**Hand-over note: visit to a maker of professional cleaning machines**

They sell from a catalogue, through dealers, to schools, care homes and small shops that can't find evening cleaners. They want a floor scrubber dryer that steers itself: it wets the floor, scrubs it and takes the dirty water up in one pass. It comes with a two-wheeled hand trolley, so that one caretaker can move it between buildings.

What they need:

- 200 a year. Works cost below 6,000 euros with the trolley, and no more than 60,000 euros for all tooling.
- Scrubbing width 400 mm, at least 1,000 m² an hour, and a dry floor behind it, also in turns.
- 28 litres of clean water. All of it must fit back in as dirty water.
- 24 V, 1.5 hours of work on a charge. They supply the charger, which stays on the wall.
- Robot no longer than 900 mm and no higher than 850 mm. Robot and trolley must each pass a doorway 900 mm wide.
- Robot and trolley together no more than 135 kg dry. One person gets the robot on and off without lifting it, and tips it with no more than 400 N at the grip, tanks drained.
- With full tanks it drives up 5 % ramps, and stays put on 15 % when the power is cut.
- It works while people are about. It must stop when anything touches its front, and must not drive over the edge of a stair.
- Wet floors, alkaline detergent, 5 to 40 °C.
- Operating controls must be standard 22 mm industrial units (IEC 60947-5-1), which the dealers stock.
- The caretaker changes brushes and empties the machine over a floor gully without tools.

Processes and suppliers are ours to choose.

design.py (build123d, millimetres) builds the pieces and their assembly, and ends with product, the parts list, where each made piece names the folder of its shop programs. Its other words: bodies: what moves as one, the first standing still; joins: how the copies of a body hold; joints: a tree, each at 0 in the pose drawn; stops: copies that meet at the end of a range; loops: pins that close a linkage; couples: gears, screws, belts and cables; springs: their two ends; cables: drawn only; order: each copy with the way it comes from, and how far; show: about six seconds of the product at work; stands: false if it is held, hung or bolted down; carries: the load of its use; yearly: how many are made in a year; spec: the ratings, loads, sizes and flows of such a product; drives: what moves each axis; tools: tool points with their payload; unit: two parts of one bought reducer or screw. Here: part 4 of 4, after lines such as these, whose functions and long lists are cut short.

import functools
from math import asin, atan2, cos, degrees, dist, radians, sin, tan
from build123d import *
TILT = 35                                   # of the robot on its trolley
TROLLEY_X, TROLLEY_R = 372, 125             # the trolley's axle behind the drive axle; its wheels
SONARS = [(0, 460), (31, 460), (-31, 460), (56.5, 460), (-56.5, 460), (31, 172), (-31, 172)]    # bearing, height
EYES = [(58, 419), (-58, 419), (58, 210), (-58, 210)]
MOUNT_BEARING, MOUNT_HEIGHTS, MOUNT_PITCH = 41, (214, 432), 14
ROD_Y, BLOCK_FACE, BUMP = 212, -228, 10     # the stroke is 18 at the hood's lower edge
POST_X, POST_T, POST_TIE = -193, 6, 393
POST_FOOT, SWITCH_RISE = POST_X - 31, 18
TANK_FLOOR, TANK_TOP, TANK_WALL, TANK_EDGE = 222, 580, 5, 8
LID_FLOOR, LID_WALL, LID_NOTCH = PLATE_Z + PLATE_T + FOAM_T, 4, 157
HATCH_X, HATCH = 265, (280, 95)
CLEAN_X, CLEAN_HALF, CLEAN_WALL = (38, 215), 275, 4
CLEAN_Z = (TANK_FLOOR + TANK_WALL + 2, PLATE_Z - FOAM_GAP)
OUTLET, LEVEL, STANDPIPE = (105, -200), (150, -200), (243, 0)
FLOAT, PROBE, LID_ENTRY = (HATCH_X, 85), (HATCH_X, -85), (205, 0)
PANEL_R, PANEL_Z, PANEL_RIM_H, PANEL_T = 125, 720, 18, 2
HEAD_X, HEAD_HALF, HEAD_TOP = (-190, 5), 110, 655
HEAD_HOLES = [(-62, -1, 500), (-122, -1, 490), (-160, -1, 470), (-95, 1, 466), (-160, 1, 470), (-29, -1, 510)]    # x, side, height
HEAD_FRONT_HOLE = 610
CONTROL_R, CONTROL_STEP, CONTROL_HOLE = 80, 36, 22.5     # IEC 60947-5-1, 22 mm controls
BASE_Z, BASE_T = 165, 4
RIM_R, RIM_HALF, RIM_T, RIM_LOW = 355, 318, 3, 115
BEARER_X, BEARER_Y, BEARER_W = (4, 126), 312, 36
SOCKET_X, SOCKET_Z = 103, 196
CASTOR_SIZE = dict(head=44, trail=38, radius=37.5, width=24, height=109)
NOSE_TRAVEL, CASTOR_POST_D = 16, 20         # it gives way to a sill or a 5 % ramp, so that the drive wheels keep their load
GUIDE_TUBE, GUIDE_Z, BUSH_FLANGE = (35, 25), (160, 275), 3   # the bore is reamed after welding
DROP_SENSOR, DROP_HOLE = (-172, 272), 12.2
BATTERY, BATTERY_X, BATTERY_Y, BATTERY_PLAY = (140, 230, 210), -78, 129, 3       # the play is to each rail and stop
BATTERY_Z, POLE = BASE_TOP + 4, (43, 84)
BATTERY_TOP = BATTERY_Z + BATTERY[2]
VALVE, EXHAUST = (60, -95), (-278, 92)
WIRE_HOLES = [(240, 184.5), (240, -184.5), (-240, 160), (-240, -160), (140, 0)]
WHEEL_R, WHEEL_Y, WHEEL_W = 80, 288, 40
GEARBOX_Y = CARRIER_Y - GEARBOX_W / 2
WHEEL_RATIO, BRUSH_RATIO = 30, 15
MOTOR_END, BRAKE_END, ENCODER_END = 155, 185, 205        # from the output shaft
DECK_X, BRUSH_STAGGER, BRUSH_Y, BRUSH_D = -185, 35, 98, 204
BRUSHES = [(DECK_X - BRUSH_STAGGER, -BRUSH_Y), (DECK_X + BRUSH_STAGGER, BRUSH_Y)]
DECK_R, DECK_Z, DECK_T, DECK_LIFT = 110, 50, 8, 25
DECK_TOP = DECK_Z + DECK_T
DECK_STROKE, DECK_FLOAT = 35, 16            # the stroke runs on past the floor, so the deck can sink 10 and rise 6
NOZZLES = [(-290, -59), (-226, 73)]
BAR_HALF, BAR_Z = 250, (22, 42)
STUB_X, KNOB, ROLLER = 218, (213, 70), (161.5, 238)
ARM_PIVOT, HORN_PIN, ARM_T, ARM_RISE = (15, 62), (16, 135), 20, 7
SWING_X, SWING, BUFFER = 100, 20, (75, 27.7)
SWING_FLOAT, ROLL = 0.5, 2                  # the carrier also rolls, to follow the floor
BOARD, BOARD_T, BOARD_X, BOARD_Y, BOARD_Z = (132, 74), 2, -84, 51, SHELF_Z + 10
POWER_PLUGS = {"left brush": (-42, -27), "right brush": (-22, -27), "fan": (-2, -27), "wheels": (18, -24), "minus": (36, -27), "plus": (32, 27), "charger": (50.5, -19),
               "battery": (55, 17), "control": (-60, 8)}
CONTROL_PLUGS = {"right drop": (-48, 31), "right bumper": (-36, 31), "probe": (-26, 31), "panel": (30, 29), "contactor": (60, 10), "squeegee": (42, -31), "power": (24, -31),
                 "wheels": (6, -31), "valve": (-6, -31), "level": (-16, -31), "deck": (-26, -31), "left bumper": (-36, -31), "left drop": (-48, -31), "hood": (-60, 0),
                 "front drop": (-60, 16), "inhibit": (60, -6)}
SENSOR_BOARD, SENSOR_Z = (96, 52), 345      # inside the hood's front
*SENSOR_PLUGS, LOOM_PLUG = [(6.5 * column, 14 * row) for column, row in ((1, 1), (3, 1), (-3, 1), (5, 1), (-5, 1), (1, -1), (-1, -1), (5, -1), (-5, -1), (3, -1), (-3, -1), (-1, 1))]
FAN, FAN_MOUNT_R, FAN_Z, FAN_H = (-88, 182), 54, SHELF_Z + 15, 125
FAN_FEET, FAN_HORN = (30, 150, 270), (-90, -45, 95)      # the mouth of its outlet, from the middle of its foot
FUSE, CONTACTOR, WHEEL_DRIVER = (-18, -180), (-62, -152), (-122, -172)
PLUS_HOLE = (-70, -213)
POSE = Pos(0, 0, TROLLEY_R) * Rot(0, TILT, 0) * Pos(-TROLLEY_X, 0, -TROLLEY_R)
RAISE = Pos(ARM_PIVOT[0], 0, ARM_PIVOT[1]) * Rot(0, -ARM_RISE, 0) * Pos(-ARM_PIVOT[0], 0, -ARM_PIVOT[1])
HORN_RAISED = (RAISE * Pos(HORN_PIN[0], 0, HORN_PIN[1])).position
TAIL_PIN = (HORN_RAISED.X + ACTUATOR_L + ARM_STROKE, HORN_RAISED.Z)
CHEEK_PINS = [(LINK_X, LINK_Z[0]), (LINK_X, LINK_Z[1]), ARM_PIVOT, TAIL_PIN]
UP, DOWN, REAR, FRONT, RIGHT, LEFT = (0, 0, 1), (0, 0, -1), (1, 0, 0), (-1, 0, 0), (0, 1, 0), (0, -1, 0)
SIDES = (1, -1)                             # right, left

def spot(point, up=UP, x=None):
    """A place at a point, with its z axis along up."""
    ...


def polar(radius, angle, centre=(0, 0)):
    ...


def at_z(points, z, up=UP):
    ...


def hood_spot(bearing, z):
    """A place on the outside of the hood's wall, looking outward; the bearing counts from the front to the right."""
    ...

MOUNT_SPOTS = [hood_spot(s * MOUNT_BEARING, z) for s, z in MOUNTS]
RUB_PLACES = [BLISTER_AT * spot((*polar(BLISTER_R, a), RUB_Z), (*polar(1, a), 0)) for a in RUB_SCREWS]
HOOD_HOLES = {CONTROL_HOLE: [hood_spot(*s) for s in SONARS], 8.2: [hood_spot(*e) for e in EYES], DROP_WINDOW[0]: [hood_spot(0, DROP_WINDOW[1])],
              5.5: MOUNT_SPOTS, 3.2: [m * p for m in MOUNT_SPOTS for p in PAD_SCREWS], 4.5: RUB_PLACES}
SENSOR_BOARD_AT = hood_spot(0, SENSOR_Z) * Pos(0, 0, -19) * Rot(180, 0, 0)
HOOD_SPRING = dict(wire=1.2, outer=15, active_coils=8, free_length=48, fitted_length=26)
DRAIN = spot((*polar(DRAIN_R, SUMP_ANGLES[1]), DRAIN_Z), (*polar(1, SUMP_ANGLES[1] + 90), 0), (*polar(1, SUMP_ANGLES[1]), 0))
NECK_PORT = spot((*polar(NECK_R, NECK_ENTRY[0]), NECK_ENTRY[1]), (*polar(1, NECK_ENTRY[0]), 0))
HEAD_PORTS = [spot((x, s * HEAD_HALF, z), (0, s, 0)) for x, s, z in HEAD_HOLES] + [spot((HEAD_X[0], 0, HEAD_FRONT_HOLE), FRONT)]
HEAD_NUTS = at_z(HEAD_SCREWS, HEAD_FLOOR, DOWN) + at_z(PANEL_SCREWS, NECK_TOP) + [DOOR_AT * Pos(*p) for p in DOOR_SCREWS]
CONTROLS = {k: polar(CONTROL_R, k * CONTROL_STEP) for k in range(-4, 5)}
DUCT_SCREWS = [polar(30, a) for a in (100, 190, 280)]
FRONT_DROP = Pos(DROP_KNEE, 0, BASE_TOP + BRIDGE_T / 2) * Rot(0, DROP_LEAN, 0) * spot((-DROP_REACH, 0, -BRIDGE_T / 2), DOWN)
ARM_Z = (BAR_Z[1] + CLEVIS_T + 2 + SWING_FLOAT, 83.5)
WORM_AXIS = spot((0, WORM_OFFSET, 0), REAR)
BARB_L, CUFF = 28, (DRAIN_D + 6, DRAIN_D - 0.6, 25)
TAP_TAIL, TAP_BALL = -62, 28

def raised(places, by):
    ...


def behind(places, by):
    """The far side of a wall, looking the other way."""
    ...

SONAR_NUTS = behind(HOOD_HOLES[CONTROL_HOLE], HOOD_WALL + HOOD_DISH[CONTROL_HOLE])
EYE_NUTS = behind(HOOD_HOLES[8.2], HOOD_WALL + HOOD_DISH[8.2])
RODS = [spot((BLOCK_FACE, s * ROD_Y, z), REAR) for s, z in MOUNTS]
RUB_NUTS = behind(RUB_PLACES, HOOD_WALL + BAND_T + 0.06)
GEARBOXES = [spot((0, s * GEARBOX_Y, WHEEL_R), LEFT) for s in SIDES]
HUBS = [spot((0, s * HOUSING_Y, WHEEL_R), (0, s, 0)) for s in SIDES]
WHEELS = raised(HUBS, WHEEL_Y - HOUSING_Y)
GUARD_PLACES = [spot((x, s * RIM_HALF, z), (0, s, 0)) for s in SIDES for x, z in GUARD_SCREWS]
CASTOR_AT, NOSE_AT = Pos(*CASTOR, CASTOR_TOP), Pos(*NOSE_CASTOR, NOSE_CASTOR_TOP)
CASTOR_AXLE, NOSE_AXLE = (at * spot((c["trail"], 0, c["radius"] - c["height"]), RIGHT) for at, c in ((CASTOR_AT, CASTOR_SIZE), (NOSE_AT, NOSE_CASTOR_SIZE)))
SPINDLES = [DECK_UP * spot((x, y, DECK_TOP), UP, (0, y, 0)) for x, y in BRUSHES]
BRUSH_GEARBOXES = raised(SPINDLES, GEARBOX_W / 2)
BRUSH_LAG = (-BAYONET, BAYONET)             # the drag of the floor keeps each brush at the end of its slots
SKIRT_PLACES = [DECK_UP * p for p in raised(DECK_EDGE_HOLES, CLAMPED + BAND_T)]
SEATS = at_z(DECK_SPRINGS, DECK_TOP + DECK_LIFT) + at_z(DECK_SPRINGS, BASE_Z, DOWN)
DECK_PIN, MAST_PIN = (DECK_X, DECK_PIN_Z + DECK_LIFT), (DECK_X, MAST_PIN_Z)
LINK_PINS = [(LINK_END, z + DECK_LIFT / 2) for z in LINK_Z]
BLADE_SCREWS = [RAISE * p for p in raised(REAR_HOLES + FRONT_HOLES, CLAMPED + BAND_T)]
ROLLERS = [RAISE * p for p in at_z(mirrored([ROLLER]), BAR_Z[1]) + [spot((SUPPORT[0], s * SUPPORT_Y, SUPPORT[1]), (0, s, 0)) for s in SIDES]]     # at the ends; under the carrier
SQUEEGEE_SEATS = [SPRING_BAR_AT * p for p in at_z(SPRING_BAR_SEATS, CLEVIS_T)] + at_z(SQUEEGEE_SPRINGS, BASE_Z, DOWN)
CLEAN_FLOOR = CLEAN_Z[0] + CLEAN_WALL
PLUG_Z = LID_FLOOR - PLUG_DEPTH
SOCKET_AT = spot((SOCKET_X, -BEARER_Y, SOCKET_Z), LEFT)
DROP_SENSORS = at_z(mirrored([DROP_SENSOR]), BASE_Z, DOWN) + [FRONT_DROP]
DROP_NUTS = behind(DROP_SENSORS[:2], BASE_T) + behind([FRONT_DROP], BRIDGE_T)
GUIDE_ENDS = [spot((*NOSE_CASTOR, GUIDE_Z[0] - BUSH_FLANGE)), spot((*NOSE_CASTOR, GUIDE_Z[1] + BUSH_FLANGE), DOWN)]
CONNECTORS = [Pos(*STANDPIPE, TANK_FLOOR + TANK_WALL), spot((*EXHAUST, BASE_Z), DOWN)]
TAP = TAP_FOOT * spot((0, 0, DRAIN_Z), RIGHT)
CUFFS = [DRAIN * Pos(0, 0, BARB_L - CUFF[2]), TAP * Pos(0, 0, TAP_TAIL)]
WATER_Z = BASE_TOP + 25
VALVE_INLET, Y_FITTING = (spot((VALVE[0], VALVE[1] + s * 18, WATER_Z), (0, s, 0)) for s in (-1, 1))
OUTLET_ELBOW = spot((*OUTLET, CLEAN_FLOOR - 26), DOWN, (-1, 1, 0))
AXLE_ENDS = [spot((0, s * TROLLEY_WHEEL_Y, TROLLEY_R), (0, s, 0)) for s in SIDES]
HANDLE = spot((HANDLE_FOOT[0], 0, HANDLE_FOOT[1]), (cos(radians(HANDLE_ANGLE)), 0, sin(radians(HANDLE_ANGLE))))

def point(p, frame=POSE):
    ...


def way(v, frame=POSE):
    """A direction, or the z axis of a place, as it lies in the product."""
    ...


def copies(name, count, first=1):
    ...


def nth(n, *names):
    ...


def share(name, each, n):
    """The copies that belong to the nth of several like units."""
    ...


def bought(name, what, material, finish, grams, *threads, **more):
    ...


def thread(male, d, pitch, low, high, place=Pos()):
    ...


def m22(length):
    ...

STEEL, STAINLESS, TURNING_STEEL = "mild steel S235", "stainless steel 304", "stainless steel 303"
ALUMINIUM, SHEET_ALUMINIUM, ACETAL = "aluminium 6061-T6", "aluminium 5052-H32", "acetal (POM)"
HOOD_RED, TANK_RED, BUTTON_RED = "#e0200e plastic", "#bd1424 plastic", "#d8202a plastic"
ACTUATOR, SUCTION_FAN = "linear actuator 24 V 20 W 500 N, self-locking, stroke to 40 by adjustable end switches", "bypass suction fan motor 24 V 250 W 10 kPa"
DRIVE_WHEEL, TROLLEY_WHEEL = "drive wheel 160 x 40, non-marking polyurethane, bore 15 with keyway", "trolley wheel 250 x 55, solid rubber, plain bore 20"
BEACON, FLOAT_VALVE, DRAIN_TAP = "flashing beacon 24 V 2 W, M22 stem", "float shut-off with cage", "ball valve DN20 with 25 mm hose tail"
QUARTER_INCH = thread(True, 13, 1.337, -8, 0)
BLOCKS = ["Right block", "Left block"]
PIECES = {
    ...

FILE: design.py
    **bought("Valve", "solenoid valve 24 V 5 W, G1/4, shut without power", "PA6-GF30", "black plastic", 120,
             *[thread(False, 13, 1.337, -10, 0, spot((0, s * 18, 25), (0, s, 0))) for s in SIDES]),
    **bought("Strainer", "suction strainer G1/4", "PP", "white plastic", 6, QUARTER_INCH),
    **bought("Y fitting", "push-in Y fitting G1/4, 2 x 6 mm", ACETAL, "black plastic", 14, QUARTER_INCH),
    **bought("Float cage", FLOAT_VALVE, "PP", "black plastic", 30),
    **bought("Float ball", FLOAT_VALVE, "PP", "white plastic", 6),
    **bought("Level probe", "two-pole conductive level probe 5 V, 4 mm stem", STAINLESS, "stainless steel", 8),
    **bought("Battery", "sealed lead gel traction battery 12 V 58 Ah, 230 x 140 x 210", "ABS", "black plastic", 18500),
    **bought("Main fuse", "thermal circuit breaker 50 A 48 V with off lever, sealed", "PA6", "black plastic", 90),
    **bought("Contactor", "contactor 80 A, coil 24 V 5 W", "PA6-GF30", "black plastic", 190),
    **bought("Wheel driver", "two-channel motor driver 24 V 2 x 15 A with encoder inputs and brake outputs", "aluminium 6063-T6", "aluminium", 220),
    **bought("Fan mount", "rubber mount 20 x 15 with M5 studs", "rubber NR", "black rubber", 14, thread(True, 5, 0.8, -6, 0), thread(True, 5, 0.8, 15, 27)),
    **bought("Fan case", SUCTION_FAN, STEEL, "zinc steel", 1150, *[thread(False, 4, 0.7, -9, 0, p) for p in at_z(DUCT_SCREWS, FAN_H)]),
    **bought("Fan rotor", SUCTION_FAN, "aluminium 5052-H32", "aluminium", 450),
    **bought("Button", "push button 22 mm 24 V, red", "PA6", BUTTON_RED, 25, m22(42)),
    **bought("Start button", "push button 22 mm 24 V, metal", "zinc", "chrome", 40, m22(42)),
    **bought("Selector", "selector switch 22 mm 24 V 6 A", "PA6", "#3a3438 plastic", 30, m22(42)),
    **bought("Stop collar", "emergency stop collar 38 mm", "PC", "yellow plastic", 1),
    **bought("Stop button", "emergency stop button 22 mm 24 V 6 A, latching", "PA6", BUTTON_RED, 45, m22(42)),
    **bought("Beacon base", BEACON, "ABS", "black plastic", 70, m22(20)),
    **bought("Beacon lens", BEACON, "PC", "#e01010 plastic", 20),
    **bought("Sonar", "ultrasonic sensor M22, 5 V", "PBT-GF30", "black plastic", 20, m22(26)),
    **bought("Drop sensor", "infrared distance sensor M12, 5 V, range 400 mm, 2 ms", "PBT-GF30", "black plastic", 10, thread(True, 12, 1, -26, 0)),
    **bought("Eye", "infrared reflex sensor M8, 5 V", STAINLESS, "stainless steel", 6, thread(True, 8, 1, -16, 0)),
    **bought("Bumper switch", "sealed plunger switch 24 V 3 A", "PBT-GF30", "black plastic", 8, *[thread(False, 3, 0.5, 0, 7, Pos(x, 0)) for x in (-6, 6)]),
    **bought("Rail plug", "ribbed plug for 50 x 25 tube", "TPE", "black plastic", 5),
    **bought("Tube plug", "ribbed plug for 20 mm tube", "TPE", "black plastic", 2),
    **bought("Leg foot", "ferrule for 30 mm tube", "rubber NR", "black rubber", 20),
    **bought("Grip", "handle grip for 22 mm tube", "rubber NR", "black rubber", 45),
    **bought("Trolley hub", TROLLEY_WHEEL, "PP", "black plastic", 450),
    **bought("Trolley tyre", TROLLEY_WHEEL, "rubber NR", "#4c4a52 rubber", 850),
    **bought("Wheel cap", "snap-on cap for 250 mm wheel", "PP", "#d81c28 plastic", 65),
}

BODIES = {
    "left trolley wheel": nth(2, "Trolley hub", "Trolley tyre", "Wheel cap"),
    "right trolley wheel": nth(1, "Trolley hub", "Trolley tyre", "Wheel cap"),
    "trolley": nth(1, "Tray", "Axle", "Cross box", "Heel", "Cross tube", "Tab", "Handle socket", "Leg", "Leg foot", "Handle", "Handle bolt", "Handle nut", "Grip bar")
    + [c for name in ("Fork", "Tube plug", "Grip", "Axle collar", "Axle washer", "Axle screw") for c in copies(name, 2)],
    "chassis": [c for count, names in {
        1: ("Base plate", "Rim", "Mast", "Castor bracket", "Castor plate", "Guide tube", "Castor rib", "Sensor bracket", "Recovery tank", "Bearer", "Socket bearer",
            "Charge socket", "Socket nut", "Socket cap", "Standpipe", "Pipe elbow", "Drain barb", "Hose clip", "Clip screw", "Drain tap", "Floor gasket", "Clean tank", "Tank outlet",
            "Outlet elbow", "Level switch", "Valve", "Valve inlet", "Strainer", "Y fitting", "Filler gasket", "Filler plug", "Clean plug", "Top seal", "Top plate", "Lid gasket", "Tie rod", "Tie sleeve",
            "Battery bar", "Bridge", "Shelf grommet", "Control board", "Power board", "Main fuse", "Contactor", "Wheel driver", "Fan case", "Air duct", "Duct gasket", "Head", "Panel rim",
            "Panel face", "Start button", "Stop collar", "Stop button", "Beacon base", "Beacon lens", "Head door", "Middle trim", "Front trim"),
        2: ("Rail", "Rail plug", "Fork guide", "Cheek", "Battery rail", "Battery stop", "Wheel guard", "Guide bush", "Wheel carrier", "Wheel gearbox", "Wheel motor", "Wheel brake", "Wheel encoder",
            "Bearing housing", "Lip seal", "Bearer bolt", "Bearer nut", "Sump spacer", "Sump screw", "Pipe connector", "Connector nut", "Drain cuff", "Hose clamp", "Outlet nut", "Valve screw",
            "Tank pad", "Lid pad", "Battery mat", "Battery", "Tie nut", "Bridge leg", "Hood post", "Rim filler", "Tank rest", "Post nut", "Deck spring", "Squeegee spring"),
        3: ("Fan mount", "Mount nut", "Fan nut", "Duct screw", "Panel screw", "Selector", "Drop sensor", "Drop sensor nut"),
        4: ("Pivot pin", "Pin clip", "Pin spacer", "Guard screw", "Castor screw", "Bearing outer ring", "Tank bolt", "Leg nut", "Head screw", "Button", "Post screw", "Rod bush", "Bumper switch",
            "Bush clip", "Guard nut", "Door screw", "Pole cap", "Hood spring"),
        6: ("Tank nut", "Unit screw", "Unit nut", "Base nut"), 8: ("Carrier screw", "Housing screw", "Standoff", "Board screw", "Bridge screw", "Switch screw"),
        10: ("Panel nut",), 11: ("Plate screw", "Plate nut", "Head nut"), 14: ("Grommet",)}.items() for name in names for c in copies(name, count)]
    + copies("Spring seat", 2, 3) + copies("Squeegee seat", 2, 3) + copies("Seat screw", 2, 3) + copies("Seat screw", 2, 7) + ["Cable bush-3"],
    "castor fork": ["Castor fork-1"], "castor wheel": ["Castor wheel-1"], "tap handle": ["Tap handle-1"],
    "nose post": nth(1, "Castor post", "Castor sleeve", "Castor spring", "Castor post washer", "Castor post screw", "Nose castor stud"),
    "nose castor fork": ["Nose castor fork-1"], "nose castor wheel": ["Nose castor wheel-1"],
    "lower link": ["Link-1"], "upper link": ["Link-2"],
    "deck": ["Deck-1", *copies("Angle screw", 4), *copies("Gearbox screw", 8), *copies("Skirt screw", 10), *copies("Pivot pin", 2, 6), *copies("Pin clip", 2, 6)]
    + [c for name in ("Deck angle", "Spring seat", "Seat screw", "Brush gearbox", "Brush motor", "Skirt", "Skirt band", "Nozzle") for c in copies(name, 2)],
    "deck actuator": ["Actuator case-1", "Pivot pin-5", "Pin clip-5", *copies("Pin spacer", 2, 5)], "deck rod": ["Actuator rod-1", "Pivot pin-8", "Pin clip-8"],
    "lift arm": nth(1, "Lift arm", "Spring bar") + copies("Spring bar screw", 2) + copies("Squeegee seat", 2) + copies("Seat screw", 2, 5),
    "arm actuator": ["Actuator case-2"], "arm rod": ["Actuator rod-2", "Horn pin-1", "Pin clip-9"],
    "squeegee": nth(1, "Swing pin", "Swing washer", "Swing clip", "Swing screw", "Squeegee carrier", "Squeegee bar", "Hose stub", "Rear blade", "Rear band", "Front blade", "Front band")
    + copies("Blade screw", 12) + copies("Roller sleeve", 4) + copies("Roller screw", 4) + [c for name in ("Buffer", "Knob", "Support nut") for c in copies(name, 2)],
    "right roller": ["End roller-1"], "left roller": ["End roller-2"], "right support": ["End roller-3"], "left support": ["End roller-4"],
    "lid": nth(1, "Lid", "Cage gasket", "Float cage", "Float ball", "Level probe") + copies("Cable bush", 2) + copies("Cage nut", 3) + copies("Cage screw", 3),
    "fan rotor": ["Fan rotor-1"],
    "hood": nth(1, "Hood", "Rub strip", "Board mount", "Sensor board", *BLOCKS) + copies("Block screw", 16) + copies("Sonar", 7) + copies("Sonar nut", 7) + copies("Rub screw", 3) + copies("Rub nut", 3)
    + [c for name in ("Block insert", "Hood insert", "Hood pad", "Hood rod", "Stop disc", "Rod nut", "Hood screw", "Eye", "Eye nut", "Sensor board screw") for c in copies(name, 4)],
}
WHEEL_SIDES, BRUSH_SIDES = ((1, "right"), (2, "left")), ((1, "left"), (2, "right"))
for n, side in WHEEL_SIDES:
    BODIES[f"{side} wheel"] = nth(n, "Wheel worm wheel", "Wheel shaft", "Wheel centre", "Wheel tyre", "Wheel washer", "Wheel screw") + share("Bearing inner ring", 2, n) + share("Wheel key", 2, n)
    BODIES[f"{side} wheel rotor"] = nth(n, "Wheel rotor")
for n, side in BRUSH_SIDES:
    BODIES[f"{side} brush"] = (nth(n, "Brush worm wheel", "Brush shaft", "Brush key", "Driver key", "Brush driver", "Brush cushion", "Brush", "Shaft washer", "Shaft screw")
                               + nth(n + 2, "Shaft washer", "Shaft screw") + share("Brush screw", 3, n))
    BODIES[f"{side} brush rotor"] = nth(n, "Brush rotor")

JOINS = [
    *[[c, "Base plate-1", "weld"] for c in nth(1, "Rim", "Mast", "Castor bracket", "Guide tube", "Castor rib", "Sensor bracket")],
    *[[c, "Base plate-1", "weld"] for name in ("Rail", "Cheek", "Tank rest", "Battery rail", "Battery stop") for c in copies(name, 2)],
    ["Castor rib-1", "Guide tube-1", "weld"], ["Castor rib-1", "Battery rail-2", "weld"], *[[f"Fork guide-{n}", f"Rail-{n}", "weld"] for n in (1, 2)],
    *[[c, "Guide tube-1", "press"] for c in copies("Guide bush", 2)],
    *[[c, "Tray-1", "weld"] for c in nth(1, "Axle", "Cross box", "Cross tube") + copies("Fork", 2)],
    *[[c, "Cross box-1", "weld"] for c in ["Handle socket-1", "Heel-1", *copies("Fork", 2)]], ["Handle socket-1", "Heel-1", "weld"],
    ["Tab-1", "Cross tube-1", "weld"], ["Leg-1", "Handle socket-1", "weld"], ["Grip bar-1", "Handle-1", "weld"],
    ["Hose stub-1", "Squeegee bar-1", "weld"], ["Drain barb-1", "Recovery tank-1", "weld"],
    ["Leg foot-1", "Leg-1", "press"], *[[c, "Grip bar-1", "press"] for c in copies("Grip", 2)],
    *[[f"Rail plug-{n}", f"Rail-{n}", "press"] for n in (1, 2)], *[[c, "Cross tube-1", "press"] for c in copies("Tube plug", 2)],
    *[[f"Wheel cap-{n}", f"Trolley hub-{n}", "snap"] for n in (1, 2)],
    *[[c, "Base plate-1", "snap"] for c in copies("Grommet", 7)], *[[c, "Head-1", "snap"] for c in copies("Grommet", 7, 8)],
    *[[c, "Bridge-1", "snap"] for c in nth(1, "Shelf grommet", "Middle trim", "Front trim")],
    *[[c, f"Bearing housing-{n}", "press"] for n in (1, 2) for c in share("Bearing outer ring", 2, n) + nth(n, "Lip seal")],
    *[[c, f"Wheel shaft-{n}", "press"] for n in (1, 2) for c in share("Bearing inner ring", 2, n)],
    *[[c, shell, "crimp"] for shell, nuts in (("Recovery tank-1", copies("Tank nut", 6) + copies("Plate nut", 11)), ("Lid-1", copies("Cage nut", 3)), ("Head-1", copies("Head nut", 11))) for c in nuts],
    *[[c, "Base plate-1", "press"] for c in copies("Base nut", 6)], *[[c, "Bridge-1", "press"] for c in copies("Post nut", 2) + copies("Mount nut", 3) + copies("Unit nut", 6)],
    *[[c, f"Wheel guard-{n}", "press"] for n in (1, 2) for c in share("Guard nut", 2, n)], *[[f"Rim filler-{n}", f"Wheel guard-{n}", "glue"] for n in (1, 2)],
    *[[c, f"Bridge leg-{n}", "press"] for n in (1, 2) for c in share("Leg nut", 2, n)],
    *[[c, f"Battery-{n}", "press"] for n in (1, 2) for c in share("Pole cap", 2, n)],
    *[[c, "Lid-1", "snap"] for c in copies("Cable bush", 2)], ["Cable bush-3", "Head-1", "snap"], ["Level probe-1", "Cable bush-2", "press"],
    *[[c, "Top plate-1", "glue"] for c in ["Filler gasket-1", "Lid gasket-1", *copies("Lid pad", 2), *copies("Tank pad", 2)]],
    ["Filler plug-1", "Top plate-1", "press"], ["Clean plug-1", "Clean tank-1", "snap"], ["Socket cap-1", "Charge socket-1", "press"], ["Board mount-1", "Hood-1", "glue"],
    *[[f"Brush cushion-{n}", f"Brush driver-{n}", "glue"] for n in (1, 2)],
    ["Standpipe-1", "Pipe connector-1", "glue"], ["Pipe elbow-1", "Standpipe-1", "glue"], ["Duct gasket-1", "Air duct-1", "glue"], ["Drain tap-1", "Hose clip-1", "clamp"],
    ["Drain cuff-1", "Drain barb-1", "press"], ["Drain cuff-2", "Drain tap-1", "press"], *[[f"Hose clamp-{n}", f"Drain cuff-{n}", "clamp"] for n in (1, 2)],
    *[[c, f"{name}-1", "press"] for n, name in enumerate(BLOCKS * 2, 1) for c in nth(n, "Block insert", "Hood insert")],       # melted in, and held by its knurl
    *[[f"Bush clip-{n}", f"Rod bush-{n}", "snap"] for n in range(1, 5)],
]


def joint(kind, name, on, moves, at, axis, span=None, frame=POSE, **more):
    return {"name": name, "type": kind, "on": on, "moves": moves, "at": point(at, frame), "axis": way(axis, frame), **({"range": span} if span else {}), **more}


def side_view(p):
    return p[0], 0, p[1]


UPRIGHT, CLEAR = {"tip": -TILT}, {"tip": -TILT, "drive off": 400}
LOWERED = 8.9                               # the squeegee actuator's travel down to the floor; it runs on to 12 in the horn's slot
JOINTS = [
    joint("hinge", "tip", "left trolley wheel", "trolley", (0, 0, TROLLEY_R), RIGHT, [-TILT, 21], Pos(), holds_by="load"),
    joint("hinge", "trolley wheel", "trolley", "right trolley wheel", AXLE_ENDS[0], RIGHT, None, Pos()),
    # The robot only rests on the forks, and drives off them on its own wheels, steering freely
    joint("slide", "drive off", "trolley", "chassis", (0, 0, RIM_LOW), FRONT, [0, 700], after=UPRIGHT, lifts_off=True, comes_out=True),
    joint("hinge", "castor swivel", "chassis", "castor fork", CASTOR_AT, UP, holds_by="load"),
    joint("hinge", "castor wheel", "castor fork", "castor wheel", CASTOR_AXLE, LEFT),
    joint("turn-slide", "nose post", "chassis", "nose post", NOSE_AT, UP, [0, NOSE_TRAVEL]),
    joint("hinge", "nose castor swivel", "nose post", "nose castor fork", NOSE_AT, UP, holds_by="load"),
    joint("hinge", "nose castor wheel", "nose castor fork", "nose castor wheel", NOSE_AXLE, LEFT),
    *[joint("hinge", f"{side} wheel", "chassis", f"{side} wheel", WHEELS[n - 1], LEFT) for n, side in WHEEL_SIDES],
    *[joint("hinge", f"{side} wheel rotor", "chassis", f"{side} wheel rotor", GEARBOXES[n - 1] * WORM_AXIS, REAR) for n, side in WHEEL_SIDES],
    # Weight and springs hold the pin at the foot of its slots until the floor bears the brushes
    joint("turn-slide", "deck float", "chassis", "deck actuator", side_view(MAST_PIN), UP, [0, DECK_FLOAT], about=way(RIGHT), after={**CLEAR, "deck lift": DECK_LIFT}, holds_by="load"),
    # Once the brushes stand on the floor, the rest of this stroke raises the actuator in its slots
    joint("slide", "deck lift", "deck actuator", "deck rod", side_view(DECK_PIN), DOWN, [0, DECK_STROKE], after={"deck float.slide": 0}),
    joint("hinge", "lower link", "chassis", "lower link", side_view(CHEEK_PINS[0]), RIGHT),
    joint("hinge", "upper link", "chassis", "upper link", side_view(CHEEK_PINS[1]), RIGHT),
    joint("hinge", "deck pivot", "lower link", "deck", side_view(LINK_PINS[0]), RIGHT),
    *[joint("hinge", f"{side} brush", "deck", f"{side} brush", SPINDLES[n - 1], UP) for n, side in BRUSH_SIDES],
    *[joint("hinge", f"{side} brush rotor", "deck", f"{side} brush rotor", BRUSH_GEARBOXES[n - 1] * WORM_AXIS, BRUSH_GEARBOXES[n - 1] * WORM_AXIS) for n, side in BRUSH_SIDES],
    joint("hinge", "arm actuator pivot", "chassis", "arm actuator", side_view(TAIL_PIN), RIGHT),
    joint("slide", "squeegee lift", "arm actuator", "arm rod", HORN_RAISED, REAR, [0, LOWERED]),
    joint("hinge", "arm pivot", "chassis", "lift arm", side_view(ARM_PIVOT), RIGHT),
    # The pin swings and rolls in the arm; fore and aft it has only its play
    joint("ball", "squeegee swing", "lift arm", "squeegee", (SWING_X, 0, ARM_Z[0] + 2), UP, {"tilt": [-ROLL, ROLL], "lean": [-0.3, 0.3], "turn": [-SWING, SWING]}, POSE * RAISE, after=CLEAR, holds_by="load"),
    *[joint("hinge", f"{side} roller", "squeegee", f"{side} roller", ROLLERS[n - 1], ROLLERS[n - 1]) for n, side in WHEEL_SIDES],
    *[joint("hinge", f"{side} support", "squeegee", f"{side} support", ROLLERS[n + 1], LEFT) for n, side in WHEEL_SIDES],
    joint("hinge", "drain tap", "chassis", "tap handle", TAP, TAP.x_axis.direction, [0, 90], holds_by=["Tap handle-1", "Drain tap-1"]),
    joint("hinge", "fan", "chassis", "fan rotor", (*FAN, FAN_Z), UP),
    # Pushed low, high or at one side, the hood also rocks on its rods, and opens the nearest switch
    joint("slide", "bumper", "chassis", "hood", RODS[0], REAR, [0, BUMP]),
    # It is lifted and turned aside as far as the probe's lead allows
    joint("slide", "lid", "chassis", "lid", (HATCH_X, 0, LID_FLOOR), UP, [0, 100], loose=True),
]


def cable(d, corners, bodies=("chassis", "chassis"), moving=1, finish="black rubber"):
    """A lead along straight runs, bent to 3.2 diameters at each corner; its last few corners belong to the second body."""
    points = [Vector(p.position if isinstance(p, Location) else p) for p in corners]
    runs = [(b - a).normalized() for a, b in zip(points, points[1:])]
    body = lambda k: bodies[k >= len(points) - moving]
    through = [(0, points[0], runs[0])]
    for k, (u, v) in enumerate(zip(runs, runs[1:]), 1):
        setback = 3.2 * d * tan(radians(u.get_angle(v) / 2))
        through += [(k, points[k] - u * setback, u), (k, points[k] + v * setback, v)]
    through.append((len(points) - 1, points[-1], runs[-1]))
    return {"d": d, "finish": finish, "through": [[body(k), point(p), way(v)] for k, p, v in through]}


def joined(first, loop, last):
    """One lead of two stretches, with a free loop between them."""
    return {**first, "through": first["through"] + loop + last["through"]}


def plug(plugs, name, z):
    """The last two corners of a lead that comes down from the height z onto a board's plug."""
    x, y = plugs[name]
    y += BOARD_Y if plugs is CONTROL_PLUGS else -BOARD_Y
    return [(BOARD_X + x, y, z), (BOARD_X + x, y, BOARD_Z + BOARD_T)]


def port(n, dx=0, dz=0):
    """Two corners that take a lead straight in through a side wall of the head."""
    x, s, z = HEAD_HOLES[n]
    return [(x + dx, s * (HEAD_HALF + 18), z + dz), (x + dx, s * (HEAD_HALF - 16), z + dz)]


def sensor_lead(k):
    """From the back of a sensor, along the inside of the hood, to its own plug on the sensor board."""
    (bearing, z), (x, y) = (SONARS + EYES)[k], SENSOR_PLUGS[k]
    back = HOOD_SENSORS[k] * Pos(0, 0, -26 if k < len(SONARS) else -16)
    wall = [hood_spot(b * bearing / abs(bearing), SENSOR_Z + 7 * (z - SENSOR_Z) / abs(bearing)) * Pos(0, 0, -18) for b in (50, 35, 20) if b < abs(bearing)]
    return cable(3, [back, back * Pos(0, 0, -14), *wall, *[SENSOR_BOARD_AT * Pos(x, y, h) for h in (36 - abs(x) / 2.5, BOARD_T)]], ("hood", "hood"))


HOOD_SENSORS = HOOD_HOLES[CONTROL_HOLE] + HOOD_HOLES[8.2]
POLE_X, POLE_Z = BATTERY_X + POLE[0], BATTERY_TOP + 7
UNDER_TANK, HORN_MOUTH = 208, Pos(*FAN, FAN_Z) * Pos(*FAN_HORN)
RED_LEAD, CLEAR_HOSE = "red rubber", "light grey rubber"
# Supply rails
#   24 V battery: two 12 V 58 Ah blocks in series -> 50 A breaker, whose lever also isolates them -> contactor and power board, all in 6 mm2.
#     Live while the breaker is on: the charge socket (10 A, fused 15 A) and the logic feed (fused 3 A).
#   24 V logic, 3 A: logic feed -> key selector -> control board: valve and beacon; and through the stop button, contactor coil and both actuators.
#   24 V drives, 40 A running, 67 A for seconds, which the breaker bears for a minute: contactor -> power board, with a blade fuse for each branch.
#   5 V, 1 A: step-down converter on the control board: controller, gyro, drop sensors, probe, and the sensor board with its sonars and eyes.
# Drives and inputs
#   Wheel motors (6.5 A, 13 A peak each), their encoders and brakes: two-channel wheel driver, fused 30 A (2 x 4 mm2), commanded by the control board.
#     The brakes are lifted by the driver's supply and close by their springs when it fails: 0.4 x 30 = 12 N m a wheel, or 300 N, which holds 133 kg on 20 %.
#   Brush motors (7.5 A, 15 A peak each) and fan (11 A): a MOSFET each on the power board, with freewheel diodes; a brush is fused 10 A, the fan 15 A (2 x 1.5 mm2).
#   Deck and squeegee actuators (1 A each): an H-bridge each on the control board. Valve, beacon and contactor coil: a MOSFET each on it.
#   The stop button feeds the contactor's coil and both H-bridges, so it cuts every drive. The charger's third pole keeps the contactor open while it is plugged in.
#   Bumper switches (shut at rest, those of one side in series): inputs of the control board, which stops the robot and backs it off.
#   Sonars and eyes: an input each on the sensor board, which reports by one serial lead. Within 0.5 m of an echo the robot slows to 0.2 m/s, from which it stops in 8.
#   Drop sensors, level switch, probe, buttons and selectors: inputs of the control board.
#   The valve's plug is the only one of its series, so that it cannot be swapped with an actuator's.
CABLES = [
    cable(6, [(POLE_X, -53, POLE_Z), (POLE_X, -160, POLE_Z), (-80, -160, POLE_Z + 6), (-80, -60, POLE_Z + 6), (POLE_X, -15, POLE_Z), (POLE_X, 37, POLE_Z)]),     # its slack lets a battery slide out
    cable(6, [(POLE_X - 8, PLUS_HOLE[1], POLE_Z), (*PLUS_HOLE, POLE_Z), (*PLUS_HOLE, 432), (FUSE[0] - 11, -200, 432)], finish=RED_LEAD),
    cable(6, [(*FUSE, 439), (*FUSE, 486), (-55, -162, 486), (-55, -162, 463)], finish=RED_LEAD),
    cable(6, [(-64, -143, 463), (-64, -143, 499), (-64, -80, 499), *plug(POWER_PLUGS, "plus", 499)], finish=RED_LEAD),
    cable(6, [(POLE_X, 205, POLE_Z), (POLE_X, 150, POLE_Z), (-64, 100, 392), (-64, 0, 392), (-64, 0, 470), *plug(POWER_PLUGS, "minus", 470)]),
    cable(6, [(FUSE[0], -160, 439), (FUSE[0], -160, 510), *port(5), *plug(POWER_PLUGS, "battery", 510)], finish=RED_LEAD),
    cable(3, [(-50, -148, 463), (-50, -148, 497), *port(0, 3, -3), *plug(CONTROL_PLUGS, "contactor", 497)]),
    cable(7, [(-123, -145, 443), (-123, -145, 488), (-123, -82, 488), *plug(POWER_PLUGS, "wheels", 482)]),
    cable(3, [(-112, -150, 443), (-112, -150, 494), *port(1, 2, 4), *plug(CONTROL_PLUGS, "wheels", 505)]),
    cable(4, [*plug(POWER_PLUGS, "control", 462)[::-1], *plug(CONTROL_PLUGS, "power", 462)]),
    cable(8, [(ENCODER_END, GEARBOX_Y, 115), (*WIRE_HOLES[0], 115), (*WIRE_HOLES[0], UNDER_TANK - 5), (7, GEARBOX_Y, UNDER_TANK - 5), (7, GEARBOX_Y, 262), (7, -224, 400), (7, -224, 490), (-134, -203, 490), (-134, -203, 443)]),
    cable(8, [(ENCODER_END, -GEARBOX_Y, 115), (*WIRE_HOLES[1], 115), (*WIRE_HOLES[1], UNDER_TANK - 4), (185, -236, UNDER_TANK - 4), (7, -236, UNDER_TANK - 4), (7, -236, 475), (-110, -203, 475), (-110, -203, 443)]),
    *[cable(6, [*plug(POWER_PLUGS, f"{side} brush", z)[::-1], (-163, y, z), (-163, y, 375), (*hole, 330), (*hole, 114.5), (DECK_X - 31, hole[1], 114.5)], ("chassis", "deck"), 2)
      for side, hole, y, z in (("left", WIRE_HOLES[3], -45, 470), ("right", WIRE_HOLES[2], 20, 480))],
    cable(6, [(-95, 144.5, 466), (-95, 70, 466), *plug(POWER_PLUGS, "fan", 480)]),
    cable(3.5, [*plug(CONTROL_PLUGS, "deck", 472)[::-1], (-135, 0, 472), (-135, 0, 260), (DECK_X + 18, 0, 260)], ("chassis", "deck actuator")),
    cable(3.5, [*plug(CONTROL_PLUGS, "squeegee", 478)[::-1], (-24, 4, 478), (-24, 4, UNDER_TANK), (*WIRE_HOLES[4], UNDER_TANK), (*WIRE_HOLES[4], TAIL_PIN[1] + 18)], ("chassis", "arm actuator")),
    cable(6, [SOCKET_AT * Pos(0, 0, -24), (SOCKET_X, -222, SOCKET_Z), (20, -222, SOCKET_Z), (20, -4.5, 214), (-24, -4.5, 214), (-24, -4.5, 484), (-44, -36, 484), *plug(POWER_PLUGS, "charger", 484)]),
    cable(3, [(SOCKET_X, 24 - BEARER_Y, SOCKET_Z - 6), (SOCKET_X, -230, 184), (12, -230, 184), (12, 0, 184), (-17.5, 0, 184), (-17.5, 0, 462), *plug(CONTROL_PLUGS, "inhibit", 462)]),
    cable(3, [(VALVE[0], VALVE[1] + 13, 211), (VALVE[0], -6, 211), (-110, -6, UNDER_TANK - 3), (-110, -6, 466), *plug(CONTROL_PLUGS, "valve", 466)]),

    cable(3, [(*LEVEL, CLEAN_FLOOR - 24), (*LEVEL, 197), (LEVEL[0], -165, 203), (92, -145, 203), (92, 6, 203), (-114, 6, 203), (-114, 6, 460), *plug(CONTROL_PLUGS, "level", 460)]),
    *[cable(3, [(DROP_SENSOR[0], s * DROP_SENSOR[1], BASE_Z + 26), (DROP_SENSOR[0], s * DROP_SENSOR[1], 220), (-157, s * 242, 290), (-157, s * 242, 473), *port(n, 0, 3), *plug(CONTROL_PLUGS, f"{side} drop", 473)])
      for s, side, n in ((1, "right", 4), (-1, "left", 2))],
    cable(3, [*raised([FRONT_DROP], -26), *raised([FRONT_DROP], -66), (-250, 20, 340), (-163, 62, 340), (-163, 62, 458), *plug(CONTROL_PLUGS, "front drop", 458)]),
    *[cable(3, [(POST_X + 4, s * ROD_Y, MOUNT_HEIGHTS[1] + SWITCH_RISE + 6), (POST_X + 4, s * ROD_Y, 467), *port(n, 0, -3), *plug(CONTROL_PLUGS, f"{side} bumper", 467)]) for s, side, n in ((1, "right", 4), (-1, "left", 2))],
    *[cable(3, [(POST_X + 6, s * (ROD_Y + aside), z + SWITCH_RISE) for z, aside in zip(sorted(MOUNT_HEIGHTS * 2), (10, 24, 24, 10))]) for s in SIDES],
    # its loop lets the hood come forward far enough to pull the plug
    cable(5, [*plug(CONTROL_PLUGS, "hood", HEAD_FRONT_HOLE)[::-1], (-160, 0, HEAD_FRONT_HOLE), (-235, 0, HEAD_FRONT_HOLE), (-235, -20, 260), (-280, -20, 260),
              *[SENSOR_BOARD_AT * Pos(*LOOM_PLUG, h) for h in (70, BOARD_T)]], ("chassis", "hood"), 3),
    *[sensor_lead(k) for k in range(len(HOOD_SENSORS))],
    joined(cable(4, [*plug(CONTROL_PLUGS, "probe", 625)[::-1], (20, 22, 645), NECK_PORT * Pos(0, 0, -50), NECK_PORT * Pos(0, 0, 24)]),
           [["chassis", point((146, 166, 698)), way((0.75, 0.66, 0.05))], ["lid", point((208, 188, 695)), way((1, -0.15, -0.08))], ["lid", point((248, 135, 690)), way((0.15, -1, 0))],
            ["lid", point((232, 62, 701)), way((-0.45, -0.8, 0.2))]],
           cable(4, [(LID_ENTRY[0] + 8, 22, 709), (*LID_ENTRY, 709), (*LID_ENTRY, 630), (*PROBE, 620), (*PROBE, PLUG_Z + 10)], ("lid", "lid"))),
    *[cable(1.6, [(x, y + 4 * s, PANEL_Z - depth), (x, y + 4 * s, 650), *[(px + 2.54 * (k - 4.5), py + 1.27 * s, pz) for px, py, pz in plug(CONTROL_PLUGS, "panel", 625)]], finish=finish)
      for k, ((x, y), depth) in enumerate([((0, 0), 20), *[(c, 42) for c in CONTROLS.values()]]) for s, finish in ((1, RED_LEAD), (-1, "black rubber"))],
    # hoses: suction (a stretch hose with push-on cuffs, which follows swing and lift), exhaust down to the floor, feed, one to each brush
    {"d": 32, "finish": "black rubber", "through": [["squeegee", point((STUB_X, 0, BAR_Z[1] + 22), POSE * RAISE), way(UP)], ["chassis", point(CONNECTORS[0] * Pos(0, 0, -40)), way(UP)]]},
    {"d": 32, "finish": "black rubber", "through": [["chassis", point(p), way(v)] for p, v in ((HORN_MOUTH, FRONT), ((EXHAUST[0] + 3, EXHAUST[1] + 8, 400), DOWN), (CONNECTORS[1] * Pos(0, 0, -40), DOWN))]},
    cable(8, [OUTLET_ELBOW * Pos(24, 0, 13), (VALVE[0], OUTLET[1] + OUTLET[0] - VALVE[0], WATER_Z), VALVE_INLET * Pos(0, 0, 20)], finish=CLEAR_HOSE),
    *[cable(6, [(VALVE[0] + s * 10, VALVE[1] + 40, WATER_Z), (VALVE[0] + s * 10, s * 7, WATER_Z), (-161, s * 7, WATER_Z), (-161, y, WATER_Z), (x, y, WATER_Z), (x, y, DECK_TOP + DECK_LIFT + 20)], ("chassis", "deck"), finish=CLEAR_HOSE)
      for s, (x, y) in zip((-1, 1), NOZZLES)],
    # The drain hose pulls out from 130 to 520, so that the shut tap is taken from its clip and opened over a gully
    {"d": CUFF[0], "finish": CLEAR_HOSE, "through": [["chassis", point(p), way(p)] for p in (DRAIN * Pos(0, 0, BARB_L), CUFFS[1])]},
]


def put(names, direction, travel=60, frame=POSE):
    return {"put": [names] if isinstance(names, str) else names, "from": way(direction, frame), "travel": travel}


def put_by(names, *moves, frame=POSE):
    """Brings a piece in by several straight moves, which are given from its place outward."""
    return {"put": [names] if isinstance(names, str) else names, "path": [way(m, frame) for m in moves]}


def put_each(name, places, travel=40, first=1, frame=POSE):
    """Each copy comes along the z axis of its own place."""
    return [put(f"{name}-{n}", p, travel, frame) for n, p in enumerate(places, first)]


def group(name, first, *steps):
    return {"group": name, "steps": [{"put": [first] if isinstance(first, str) else first}, *steps]}


def pin_steps(n, *out):
    return [put_by(f"Pivot pin-{n}", (0, -66, 0), *out), put(f"Pin clip-{n}", FRONT, 14)]


def wheel_drive(n):
    out = HUBS[n - 1].z_axis.direction
    inner, outer = share("Bearing inner ring", 2, n), share("Bearing outer ring", 2, n)
    return [group(f"wheel drive {n}", f"Bearing housing-{n}", put([inner[1], outer[1]], -out), put(f"Wheel shaft-{n}", -out, 100), put([inner[0], outer[0]], -out, 100),
                  put(f"Lip seal-{n}", out), put(f"Wheel carrier-{n}", -out, 120), put(share("Wheel key", 2, n), REAR),
                  put(nth(n, "Wheel gearbox", "Wheel worm wheel", "Wheel motor", "Wheel rotor", "Wheel brake", "Wheel encoder"), -out, 100), put(share("Housing screw", 4, n), out, 100),
                  put(nth(n, "Wheel centre", "Wheel tyre"), out), put(f"Wheel washer-{n}", out), put(f"Wheel screw-{n}", out)),
            put(f"@wheel drive {n}", DOWN, 200), put(share("Carrier screw", 4, n), UP, 200)]


def brush_drive(n):
    return [put(nth(n, "Brush gearbox", "Brush worm wheel", "Brush motor", "Brush rotor"), UP, 250), put(share("Gearbox screw", 4, n), DOWN), put(f"@brush shaft {n}", DOWN, 120),
            put(f"Shaft washer-{n}", UP, 250), put(f"Shaft screw-{n}", UP, 250), put(f"Brush driver-{n}", DOWN), put(f"Shaft washer-{n + 2}", DOWN), put(f"Shaft screw-{n + 2}", DOWN),
            put(f"Brush cushion-{n}", DOWN), put(share("Brush screw", 3, n), DOWN)]


def brush_change(n, *out):
    """A brush comes off by hand: a turn forward, down, and out under skirt and hood."""
    return {**put_by(f"Brush-{n}", (0, 0, -DECK_LIFT - 1), out), "turn": {"at": point(SPINDLES[n - 1]), "axis": way(UP), "angle": -BRUSH_LAG[n - 1]}}


def hood_mount(n):
    both, aside = lambda name: [f"{name}-{n}", f"{name}-{n + 2}"], (0, SIDES[n - 1] * 200, 0)
    return [group(f"hood mount {n}", f"{BLOCKS[n - 1]}-1", put(both("Block insert"), REAR), *[put(c, p) for c, p in zip(both("Hood insert"), MOUNT_SPOTS[n - 1::2])],
                  put(both("Hood rod"), REAR), put(both("Hood spring"), REAR, 80)),
            put(f"@hood mount {n}", FRONT, 200), put_by(both("Stop disc"), (12, 0, 0), aside), put_by(both("Rod nut"), (10, 0, 0), aside)]


FAR = 500
ORDER = [
    {"put": ["Base plate-1"]}, put(copies("Base nut", 6), DOWN), put("Rim-1", DOWN), put(copies("Rail", 2), DOWN), put(copies("Fork guide", 2), DOWN), put(copies("Cheek", 2), DOWN, 130),
    put("Castor bracket-1", DOWN, 130), put(nth(1, "Mast", "Guide tube", "Sensor bracket"), UP), put(copies("Battery rail", 2) + copies("Battery stop", 2) + copies("Tank rest", 2), UP, 160), put("Castor rib-1", UP, 160),
    put(copies("Rail plug", 2), FRONT, 20), put(copies("Grommet", 7), UP, 160), put(copies("Spring seat", 2, 3) + copies("Squeegee seat", 2, 3), DOWN, 130),
    put(copies("Seat screw", 2, 3) + copies("Seat screw", 2, 7), DOWN, 130), put(copies("Bearer bolt", 2), DOWN, 130), put("Pipe connector-2", DOWN, 130), put("Connector nut-2", UP, 160),
    put("Tie rod-1", UP), put("Tie nut-1", DOWN, 130), *put_each("Drop sensor", DROP_SENSORS, 160), put(copies("Drop sensor nut", 2), UP, 160),
    put_by("Drop sensor nut-3", DROP_NUTS[2].z_axis.direction * 30, (0, 0, 160)),
    put(nth(1, "Castor plate", "Castor fork", "Castor wheel"), DOWN, 100), put(copies("Castor screw", 4), DOWN, 130), put("Guide bush-1", DOWN, 130), put("Guide bush-2", UP, 100),
    group("nose castor", "Castor post-1", put(nth(1, "Nose castor stud", "Nose castor fork", "Nose castor wheel"), DOWN), put("Castor sleeve-1", UP, 220), put("Castor spring-1", UP, 220)),
    put("@nose castor", DOWN, 250), put("Castor post washer-1", UP, 100), put("Castor post screw-1", UP, 100),
    *[group(f"guard {n}", f"Wheel guard-{n}", put(share("Guard nut", 2, n), (0, -s, 0)), put(f"Rim filler-{n}", (0, s, 0))) for n, s in zip((1, 2), SIDES)],
    *wheel_drive(1), *wheel_drive(2), put("@guard 1", DOWN, 200), put("@guard 2", DOWN, 200), *put_each("Guard screw", GUARD_PLACES),

    *[group(f"brush shaft {n}", f"Brush shaft-{n}", put(nth(n, "Brush key", "Driver key"), (0, BRUSHES[n - 1][1] / BRUSH_Y, 0))) for n in (1, 2)],
    group("deck", "Deck-1", put(copies("Deck angle", 2), UP), put(copies("Angle screw", 4), UP, 100), put("Link-1", REAR), *pin_steps(6, (0, 0, 100)), put("Link-2", REAR), *pin_steps(7, (0, 0, 100)),
          put(nth(1, "Actuator case", "Actuator rod"), UP), *pin_steps(8, (0, 0, 200)), put(copies("Nozzle", 2), UP, 250), *brush_drive(1), *brush_drive(2),
          put(copies("Skirt", 2), DOWN, 80), put(copies("Skirt band", 2), DOWN, 80), *put_each("Skirt screw", SKIRT_PLACES),
          put(copies("Spring seat", 2), UP, 250), put(copies("Seat screw", 2), UP, 250), put(copies("Deck spring", 2), UP, 250)),
    put("@deck", DOWN, 350), *pin_steps(1, (0, 0, -200)), *pin_steps(2, (0, 0, -200)), put(copies("Pin spacer", 2, 5), UP), *pin_steps(5),

    put(nth(2, "Actuator case", "Actuator rod"), DOWN, 200), put(copies("Pin spacer", 2, 3), DOWN, 200), *pin_steps(4, (0, 0, -200)),
    group("squeegee", "Squeegee bar-1", put("Hose stub-1", UP, frame=POSE * RAISE), put("Rear blade-1", REAR, frame=POSE * RAISE), put("Rear band-1", REAR, frame=POSE * RAISE),
          put("Front blade-1", FRONT, frame=POSE * RAISE), put("Front band-1", FRONT, frame=POSE * RAISE), *put_each("Blade screw", BLADE_SCREWS),
          *[put(c, UP, frame=POSE * RAISE) for c in (copies("End roller", 2), copies("Roller sleeve", 2), copies("Roller screw", 2), "Squeegee carrier-1", copies("Knob", 2), copies("Buffer", 2), "Swing pin-1")],
          *[put_by(c, (0, s * 30, 0), (0, 0, -80)) for n, s in zip((3, 4), SIDES) for c in nth(n, "End roller", "Roller sleeve", "Roller screw")],
          *[put_by(f"Support nut-{n}", (0, -s * 12, 0), (0, 0, -80)) for n, s in zip((1, 2), SIDES)],
          put("Swing screw-1", DOWN, frame=POSE * RAISE), put("Lift arm-1", UP, frame=POSE * RAISE), put("Swing washer-1", UP, 100, POSE * RAISE), put("Swing clip-1", FRONT, 16, POSE * RAISE),
          *[put(c, UP, 100) for c in ("Spring bar-1", copies("Spring bar screw", 2), copies("Squeegee seat", 2), copies("Seat screw", 2, 5), copies("Squeegee spring", 2))]),
    put("@squeegee", DOWN, 200), put(copies("Pin spacer", 2), DOWN, 100), *pin_steps(3, (0, 0, -200)), put_by("Horn pin-1", (0, -66, 0), (0, 0, -200)), put("Pin clip-9", FRONT, 14),

    group("valve", "Valve-1", put("Valve inlet-1", LEFT), put("Y fitting-1", RIGHT)), put("@valve", UP, 160), put(copies("Valve screw", 2), UP, 160),
    put("Hose clip-1", UP, 160), put("Clip screw-1", UP, 160), put(copies("Sump spacer", 2), UP, 160),
    group("top plate", "Top plate-1", put(["Filler gasket-1", *copies("Tank pad", 2)], DOWN), put(["Lid gasket-1", *copies("Lid pad", 2)], UP)),
    group("tanks", "Recovery tank-1", put(copies("Tank nut", 6), DOWN, 80), put(copies("Plate nut", 11), UP), put("Drain barb-1", DRAIN, 40), put("Drain cuff-1", DRAIN, 40), put("Hose clamp-1", DRAIN, 40),
          put("Pipe connector-1", UP, 400), put("Connector nut-1", DOWN), put("Standpipe-1", UP, 400), put("Pipe elbow-1", UP, 80),
          put("Floor gasket-1", UP, 400), put("Clean tank-1", UP, 400), put(nth(1, "Tank outlet", "Level switch"), UP, 400), put(copies("Outlet nut", 2), DOWN), put("Outlet elbow-1", DOWN),
          put("Top seal-1", UP), put("@top plate", UP), put(copies("Plate screw", 11), UP), put("Strainer-1", UP, 400), put("Filler plug-1", UP), put_by("Clean plug-1", (40, 0, 0), (0, 0, 400)),
          put(nth(1, "Bearer", "Socket bearer"), DOWN), *[put_by(share("Tank bolt", 2, n), (0, 0, -18), (0, -s * 36, 0), (0, 0, -60)) for n, s in zip((1, 2), SIDES)],
          put("Charge socket-1", LEFT, 80), put_by("Socket nut-1", (0, 45, 0), (0, 0, -80)), put("Socket cap-1", LEFT)),
    put("@tanks", UP, 200), put(copies("Sump screw", 2), DOWN, 200), *[put_by(f"Bearer nut-{n}", (0, 0, 14), (0, s * 80, 0)) for n, s in zip((1, 2), SIDES)],
    group("drain tap", nth(1, "Drain tap", "Tap handle"), put("Drain cuff-2", -TAP.z_axis.direction), put("Hose clamp-2", -TAP.z_axis.direction)), put("@drain tap", TAP.x_axis.direction, 100),

    put(copies("Battery mat", 2), UP, FAR), put(copies("Battery", 2), UP, FAR), put(copies("Pole cap", 4), UP, FAR), *[put(c, UP, FAR) for c in nth(1, "Battery bar", "Tie sleeve")], put("Tie nut-2", UP, FAR),
    *[step for n, s in zip((1, 2), SIDES) for step in (group(f"leg {n}", f"Bridge leg-{n}", put(share("Leg nut", 2, n), DOWN, 20)), put(f"@leg {n}", (0, s, 0), 120))], put(copies("Bridge screw", 4), UP, FAR),
    group("head", "Head-1", *put_each("Grommet", HEAD_PORTS, first=8), put("Cable bush-3", NECK_PORT), *put_each("Head nut", HEAD_NUTS)),
    group("shelf", "Bridge-1", put(copies("Mount nut", 3) + copies("Unit nut", 6), DOWN, 280), put_by(copies("Post nut", 2), (10, 0, 0), (0, 0, -280)), put(nth(1, "Shelf grommet", "Middle trim", "Front trim"), UP),
          put(copies("Standoff", 8), UP), put(nth(1, "Control board", "Power board"), UP), put(copies("Board screw", 8), UP),
          put(nth(1, "Main fuse", "Contactor", "Wheel driver"), UP), put(copies("Unit screw", 6), UP, 80), put(copies("Fan mount", 3), UP, 80), put(nth(1, "Fan case", "Fan rotor"), UP, 80),
          *[put_by(f"Fan nut-{n}", (0, 0, 12), (*polar(22, a), 0), (0, 0, 150)) for n, a in enumerate(FAN_FEET, 1)],
          put("Air duct-1", UP), put(copies("Duct screw", 3), UP, 100), put("Duct gasket-1", REAR), put("@head", UP, 250), put(copies("Head screw", 4), DOWN, 280)),
    put("@shelf", UP, FAR), put(copies("Bridge screw", 4, 5), UP, FAR),
    group("panel", "Panel face-1", put([*copies("Button", 4), *copies("Selector", 3), "Start button-1", "Stop collar-1"], UP, 80), put("Stop button-1", UP, 80),
          put(nth(1, "Beacon base", "Beacon lens"), UP, 80), put(copies("Panel nut", 10), DOWN)),
    put("Panel rim-1", UP), put("@panel", UP), put(copies("Panel screw", 3), UP, 80), put("Head door-1", FRONT, 200), put(copies("Door screw", 4), FRONT, 200),
    group("lid", "Lid-1", put("Cable bush-1", UP), put("Cable bush-2", DOWN), put("Level probe-1", DOWN), put(copies("Cage nut", 3), DOWN), put("Cage gasket-1", DOWN),
          put(nth(1, "Float cage", "Float ball"), DOWN), put(copies("Cage screw", 3), DOWN, 100)),
    put("@lid", UP, 300),

    *[group(f"post {n}", f"Hood post-{n}", put([f"Rod bush-{n}", f"Rod bush-{n + 2}"], FRONT), put([f"Bush clip-{n}", f"Bush clip-{n + 2}"], REAR),
            put([f"Bumper switch-{n}", f"Bumper switch-{n + 2}"], REAR), put(share("Switch screw", 2, n) + share("Switch screw", 2, n + 2), FRONT)) for n in (1, 2)],
    put("@post 1", FRONT, 200), put("@post 2", FRONT, 200), put(copies("Post screw", 2), UP, 600), put(copies("Post screw", 2, 3), FRONT, 200),
    *[step for n in (1, 2) for step in hood_mount(n)],
    group("hood", "Hood-1", *put_each("Sonar", HOOD_HOLES[CONTROL_HOLE]), *put_each("Sonar nut", SONAR_NUTS), *put_each("Eye", HOOD_HOLES[8.2]), *put_each("Eye nut", EYE_NUTS),
          *put_each("Hood pad", behind(MOUNT_SPOTS, 0)), *put_each("Block screw", HOOD_HOLES[3.2]), put("Rub strip-1", RUB_NUTS[1]), *put_each("Rub screw", RUB_PLACES), *put_each("Rub nut", RUB_NUTS),
          *[put(c, SENSOR_BOARD_AT) for c in ("Board mount-1", "Sensor board-1", copies("Sensor board screw", 4))]),
    put("@hood", FRONT, FAR), *put_each("Hood screw", MOUNT_SPOTS), brush_change(1, 0, -400, 0), brush_change(2, -120, 400, 0),

    group("trolley", "Tray-1", *[put(*step, frame=Pos()) for step in (
        (copies("Fork", 2), DOWN, 300), ("Axle-1", RIGHT, 800), ("Cross box-1", DOWN), ("Cross tube-1", RIGHT, 700), ("Tab-1", UP), ("Heel-1", UP), ("Handle socket-1", REAR), ("Leg-1", DOWN), ("Leg foot-1", DOWN),
        ("Handle-1", HANDLE, 170), ("Handle bolt-1", LEFT), ("Handle nut-1", RIGHT), ("Grip bar-1", HANDLE), ("Grip-1", RIGHT, 130), ("Grip-2", LEFT, 130),
        ("Tube plug-1", RIGHT), ("Tube plug-2", LEFT))],
          *[put(c, AXLE_ENDS[n - 1], 80, Pos()) for n in (1, 2) for c in (f"Axle collar-{n}", nth(n, "Trolley hub", "Trolley tyre"), f"Axle washer-{n}", f"Axle screw-{n}", f"Wheel cap-{n}")]),
    put("@trolley", REAR, FAR),
]


def rolled(mm):
    """The robot, so far from the trolley on its own wheels."""
    return {"drive off": mm, **{name: round(degrees(mm / r)) for name, r in (("left wheel", WHEEL_R), ("right wheel", WHEEL_R), ("castor wheel", CASTOR_SIZE["radius"]))}}


def scrubbed(turns):
    return {"left brush": 360 * turns, "right brush": -360 * turns, "fan": 720 * turns}


product = {
    "name": "S floor scrubber dryer on its trolley",
    "yearly": 200,
    "pieces": PIECES,
    "bodies": BODIES,
    "joins": JOINS,
    "joints": JOINTS,
    "loops": [{"between": ["upper link", "deck"], "at": point(side_view(LINK_PINS[1])), "axis": way(RIGHT)},
              {"between": ["deck", "deck rod"], "at": point(side_view(DECK_PIN)), "axis": way(RIGHT)},
              {"between": ["lift arm", "arm rod"], "at": point(HORN_RAISED), "axis": way(RIGHT)}],      # the pin lies at the end of a slot
    "couples": [{"follows": f"{side} {unit.lower()} rotor", "drive": f"{side} {unit.lower()}", "ratio": ratio, "between": nth(n, f"{unit} rotor", f"{unit} worm wheel"), "unit": True}
                for unit, ratio, sides in (("Wheel", WHEEL_RATIO, WHEEL_SIDES), ("Brush", BRUSH_RATIO, BRUSH_SIDES)) for n, side in sides],
    "stops": [*[{"joint": "deck float.slide", "at": end, "between": ["Pivot pin-5", "Mast-1"]} for end in (0, DECK_FLOAT)],
              {"joint": "nose post.slide", "at": 0, "between": ["Castor post washer-1", "Guide bush-2"]}, {"joint": "nose post.slide", "at": NOSE_TRAVEL, "between": ["Castor sleeve-1", "Guide bush-1"]},
              {"joint": "bumper", "at": 0, "between": ["Stop disc-1", "Rod bush-1"]}, {"joint": "bumper", "at": BUMP, "between": ["Hood rod-1", "Rod bush-1"]},
              {"joint": "squeegee swing.turn", "at": SWING, "between": ["Buffer-1", "Lift arm-1"]}, {"joint": "squeegee swing.turn", "at": -SWING, "between": ["Buffer-2", "Lift arm-1"]}],
    "springs": [*[{"copy": f"Hood spring-{n}", "from": ["hood", point(p)], "to": ["chassis", point(p * Pos(0, 0, HOOD_SPRING["fitted_length"]))]} for n, p in enumerate(RODS, 1)],
                *[{"copy": f"Deck spring-{n}", "from": ["deck", point(SEATS[n - 1] * Pos(0, 0, 3))], "to": ["chassis", point(SEATS[n + 1] * Pos(0, 0, 3))]} for n in (1, 2)],
                *[{"copy": f"Squeegee spring-{n}", "from": ["lift arm", point(SQUEEGEE_SEATS[n - 1] * Pos(0, 0, 3))], "to": ["chassis", point(SQUEEGEE_SEATS[n + 1] * Pos(0, 0, 3))]} for n in (1, 2)],
                {"copy": "Castor spring-1", "from": ["nose post", point(NOSE_AT * Pos(0, 0, BUSH_FLANGE))], "to": ["chassis", point(GUIDE_ENDS[0])]}],
    # Motor torque times ratio times the worm's efficiency: wheels 0.38 x 30 x 0.63, which pulls 180 N; brushes 0.48 x 15 x 0.7
    "drives": [*[{"joint": f"{side} wheel", "by": nth(n, "Wheel motor", "Wheel rotor"), "rated": 7.2, "peak": 14, "speed": 600, "brake": True} for n, side in WHEEL_SIDES],
               *[{"joint": f"{side} brush", "by": nth(n, "Brush motor", "Brush rotor"), "rated": 5, "peak": 10, "speed": 1200} for n, side in BRUSH_SIDES],
               *[{"joint": name, "by": nth(n, "Actuator case", "Actuator rod"), "rated": 500, "peak": 750, "speed": 10} for n, name in ((1, "deck lift"), (2, "squeegee lift"))],
               {"joint": "fan", "by": ["Fan case-1", "Fan rotor-1"], "rated": 0.12, "peak": 0.3, "speed": 90000}],
    "cables": CABLES,
    "order": ORDER,
    "show": [{"move": UPRIGHT, "seconds": 1.2},
             {"move": rolled(400), "seconds": 1},
             {"move": {"deck lift": DECK_STROKE, "deck float.slide": DECK_STROKE - DECK_LIFT, "squeegee lift": LOWERED}, "seconds": 1},
             {"move": {**rolled(700), **scrubbed(2), "squeegee swing.turn": 12}, "seconds": 2.2, "steady": True},
             {"move": {"bumper": BUMP, "squeegee swing.turn": 0}, "seconds": 0.5}],
    "tools": [{"on": "Clean tank-1", "at": point((sum(CLEAN_X) / 2, 0, sum(CLEAN_Z) / 2)), "payload_kg": 28}],
    "carries": [{"on": ["Clean tank-1"], "newtons": 280}],      # its water
    "stands": False,
    "spec": {"grams": 120000,                                   # 105 kg, and an estimated 15 kg for the trolley
             "volts": 24, "watts": 810, "run_hours": 1.5,       # the motors' ratings add up to this; at work they draw about 550 W, or 34 Ah a charge
             "flows": [{"of": "water", "in": point(VALVE_INLET * Pos(0, 0, 18)), "out": point(Y_FITTING * Pos(10, 0, 20)), "bore": 3},
                       {"of": "water", "in": point(TAP * Pos(0, 0, TAP_TAIL + 3)), "out": point(TAP * Pos(0, 0, 35)), "open": {"drain tap": 90}, "shut": {"drain tap": 0}, "bore": 16},
                       {"of": "air", "in": point((*STANDPIPE, TANK_FLOOR + TANK_WALL - 36)), "out": point((STANDPIPE[0] + 33, 0, TANK_TOP - 23)), "bore": 22},
                       # the windows of cage and grille are narrow, but add up to a 28 mm bore
                       {"of": "air", "in": point((STANDPIPE[0] + 33, 0, TANK_TOP - 23)), "out": point(HORN_MOUTH * Pos(3, 0, 0)), "bore": 8}]},
}
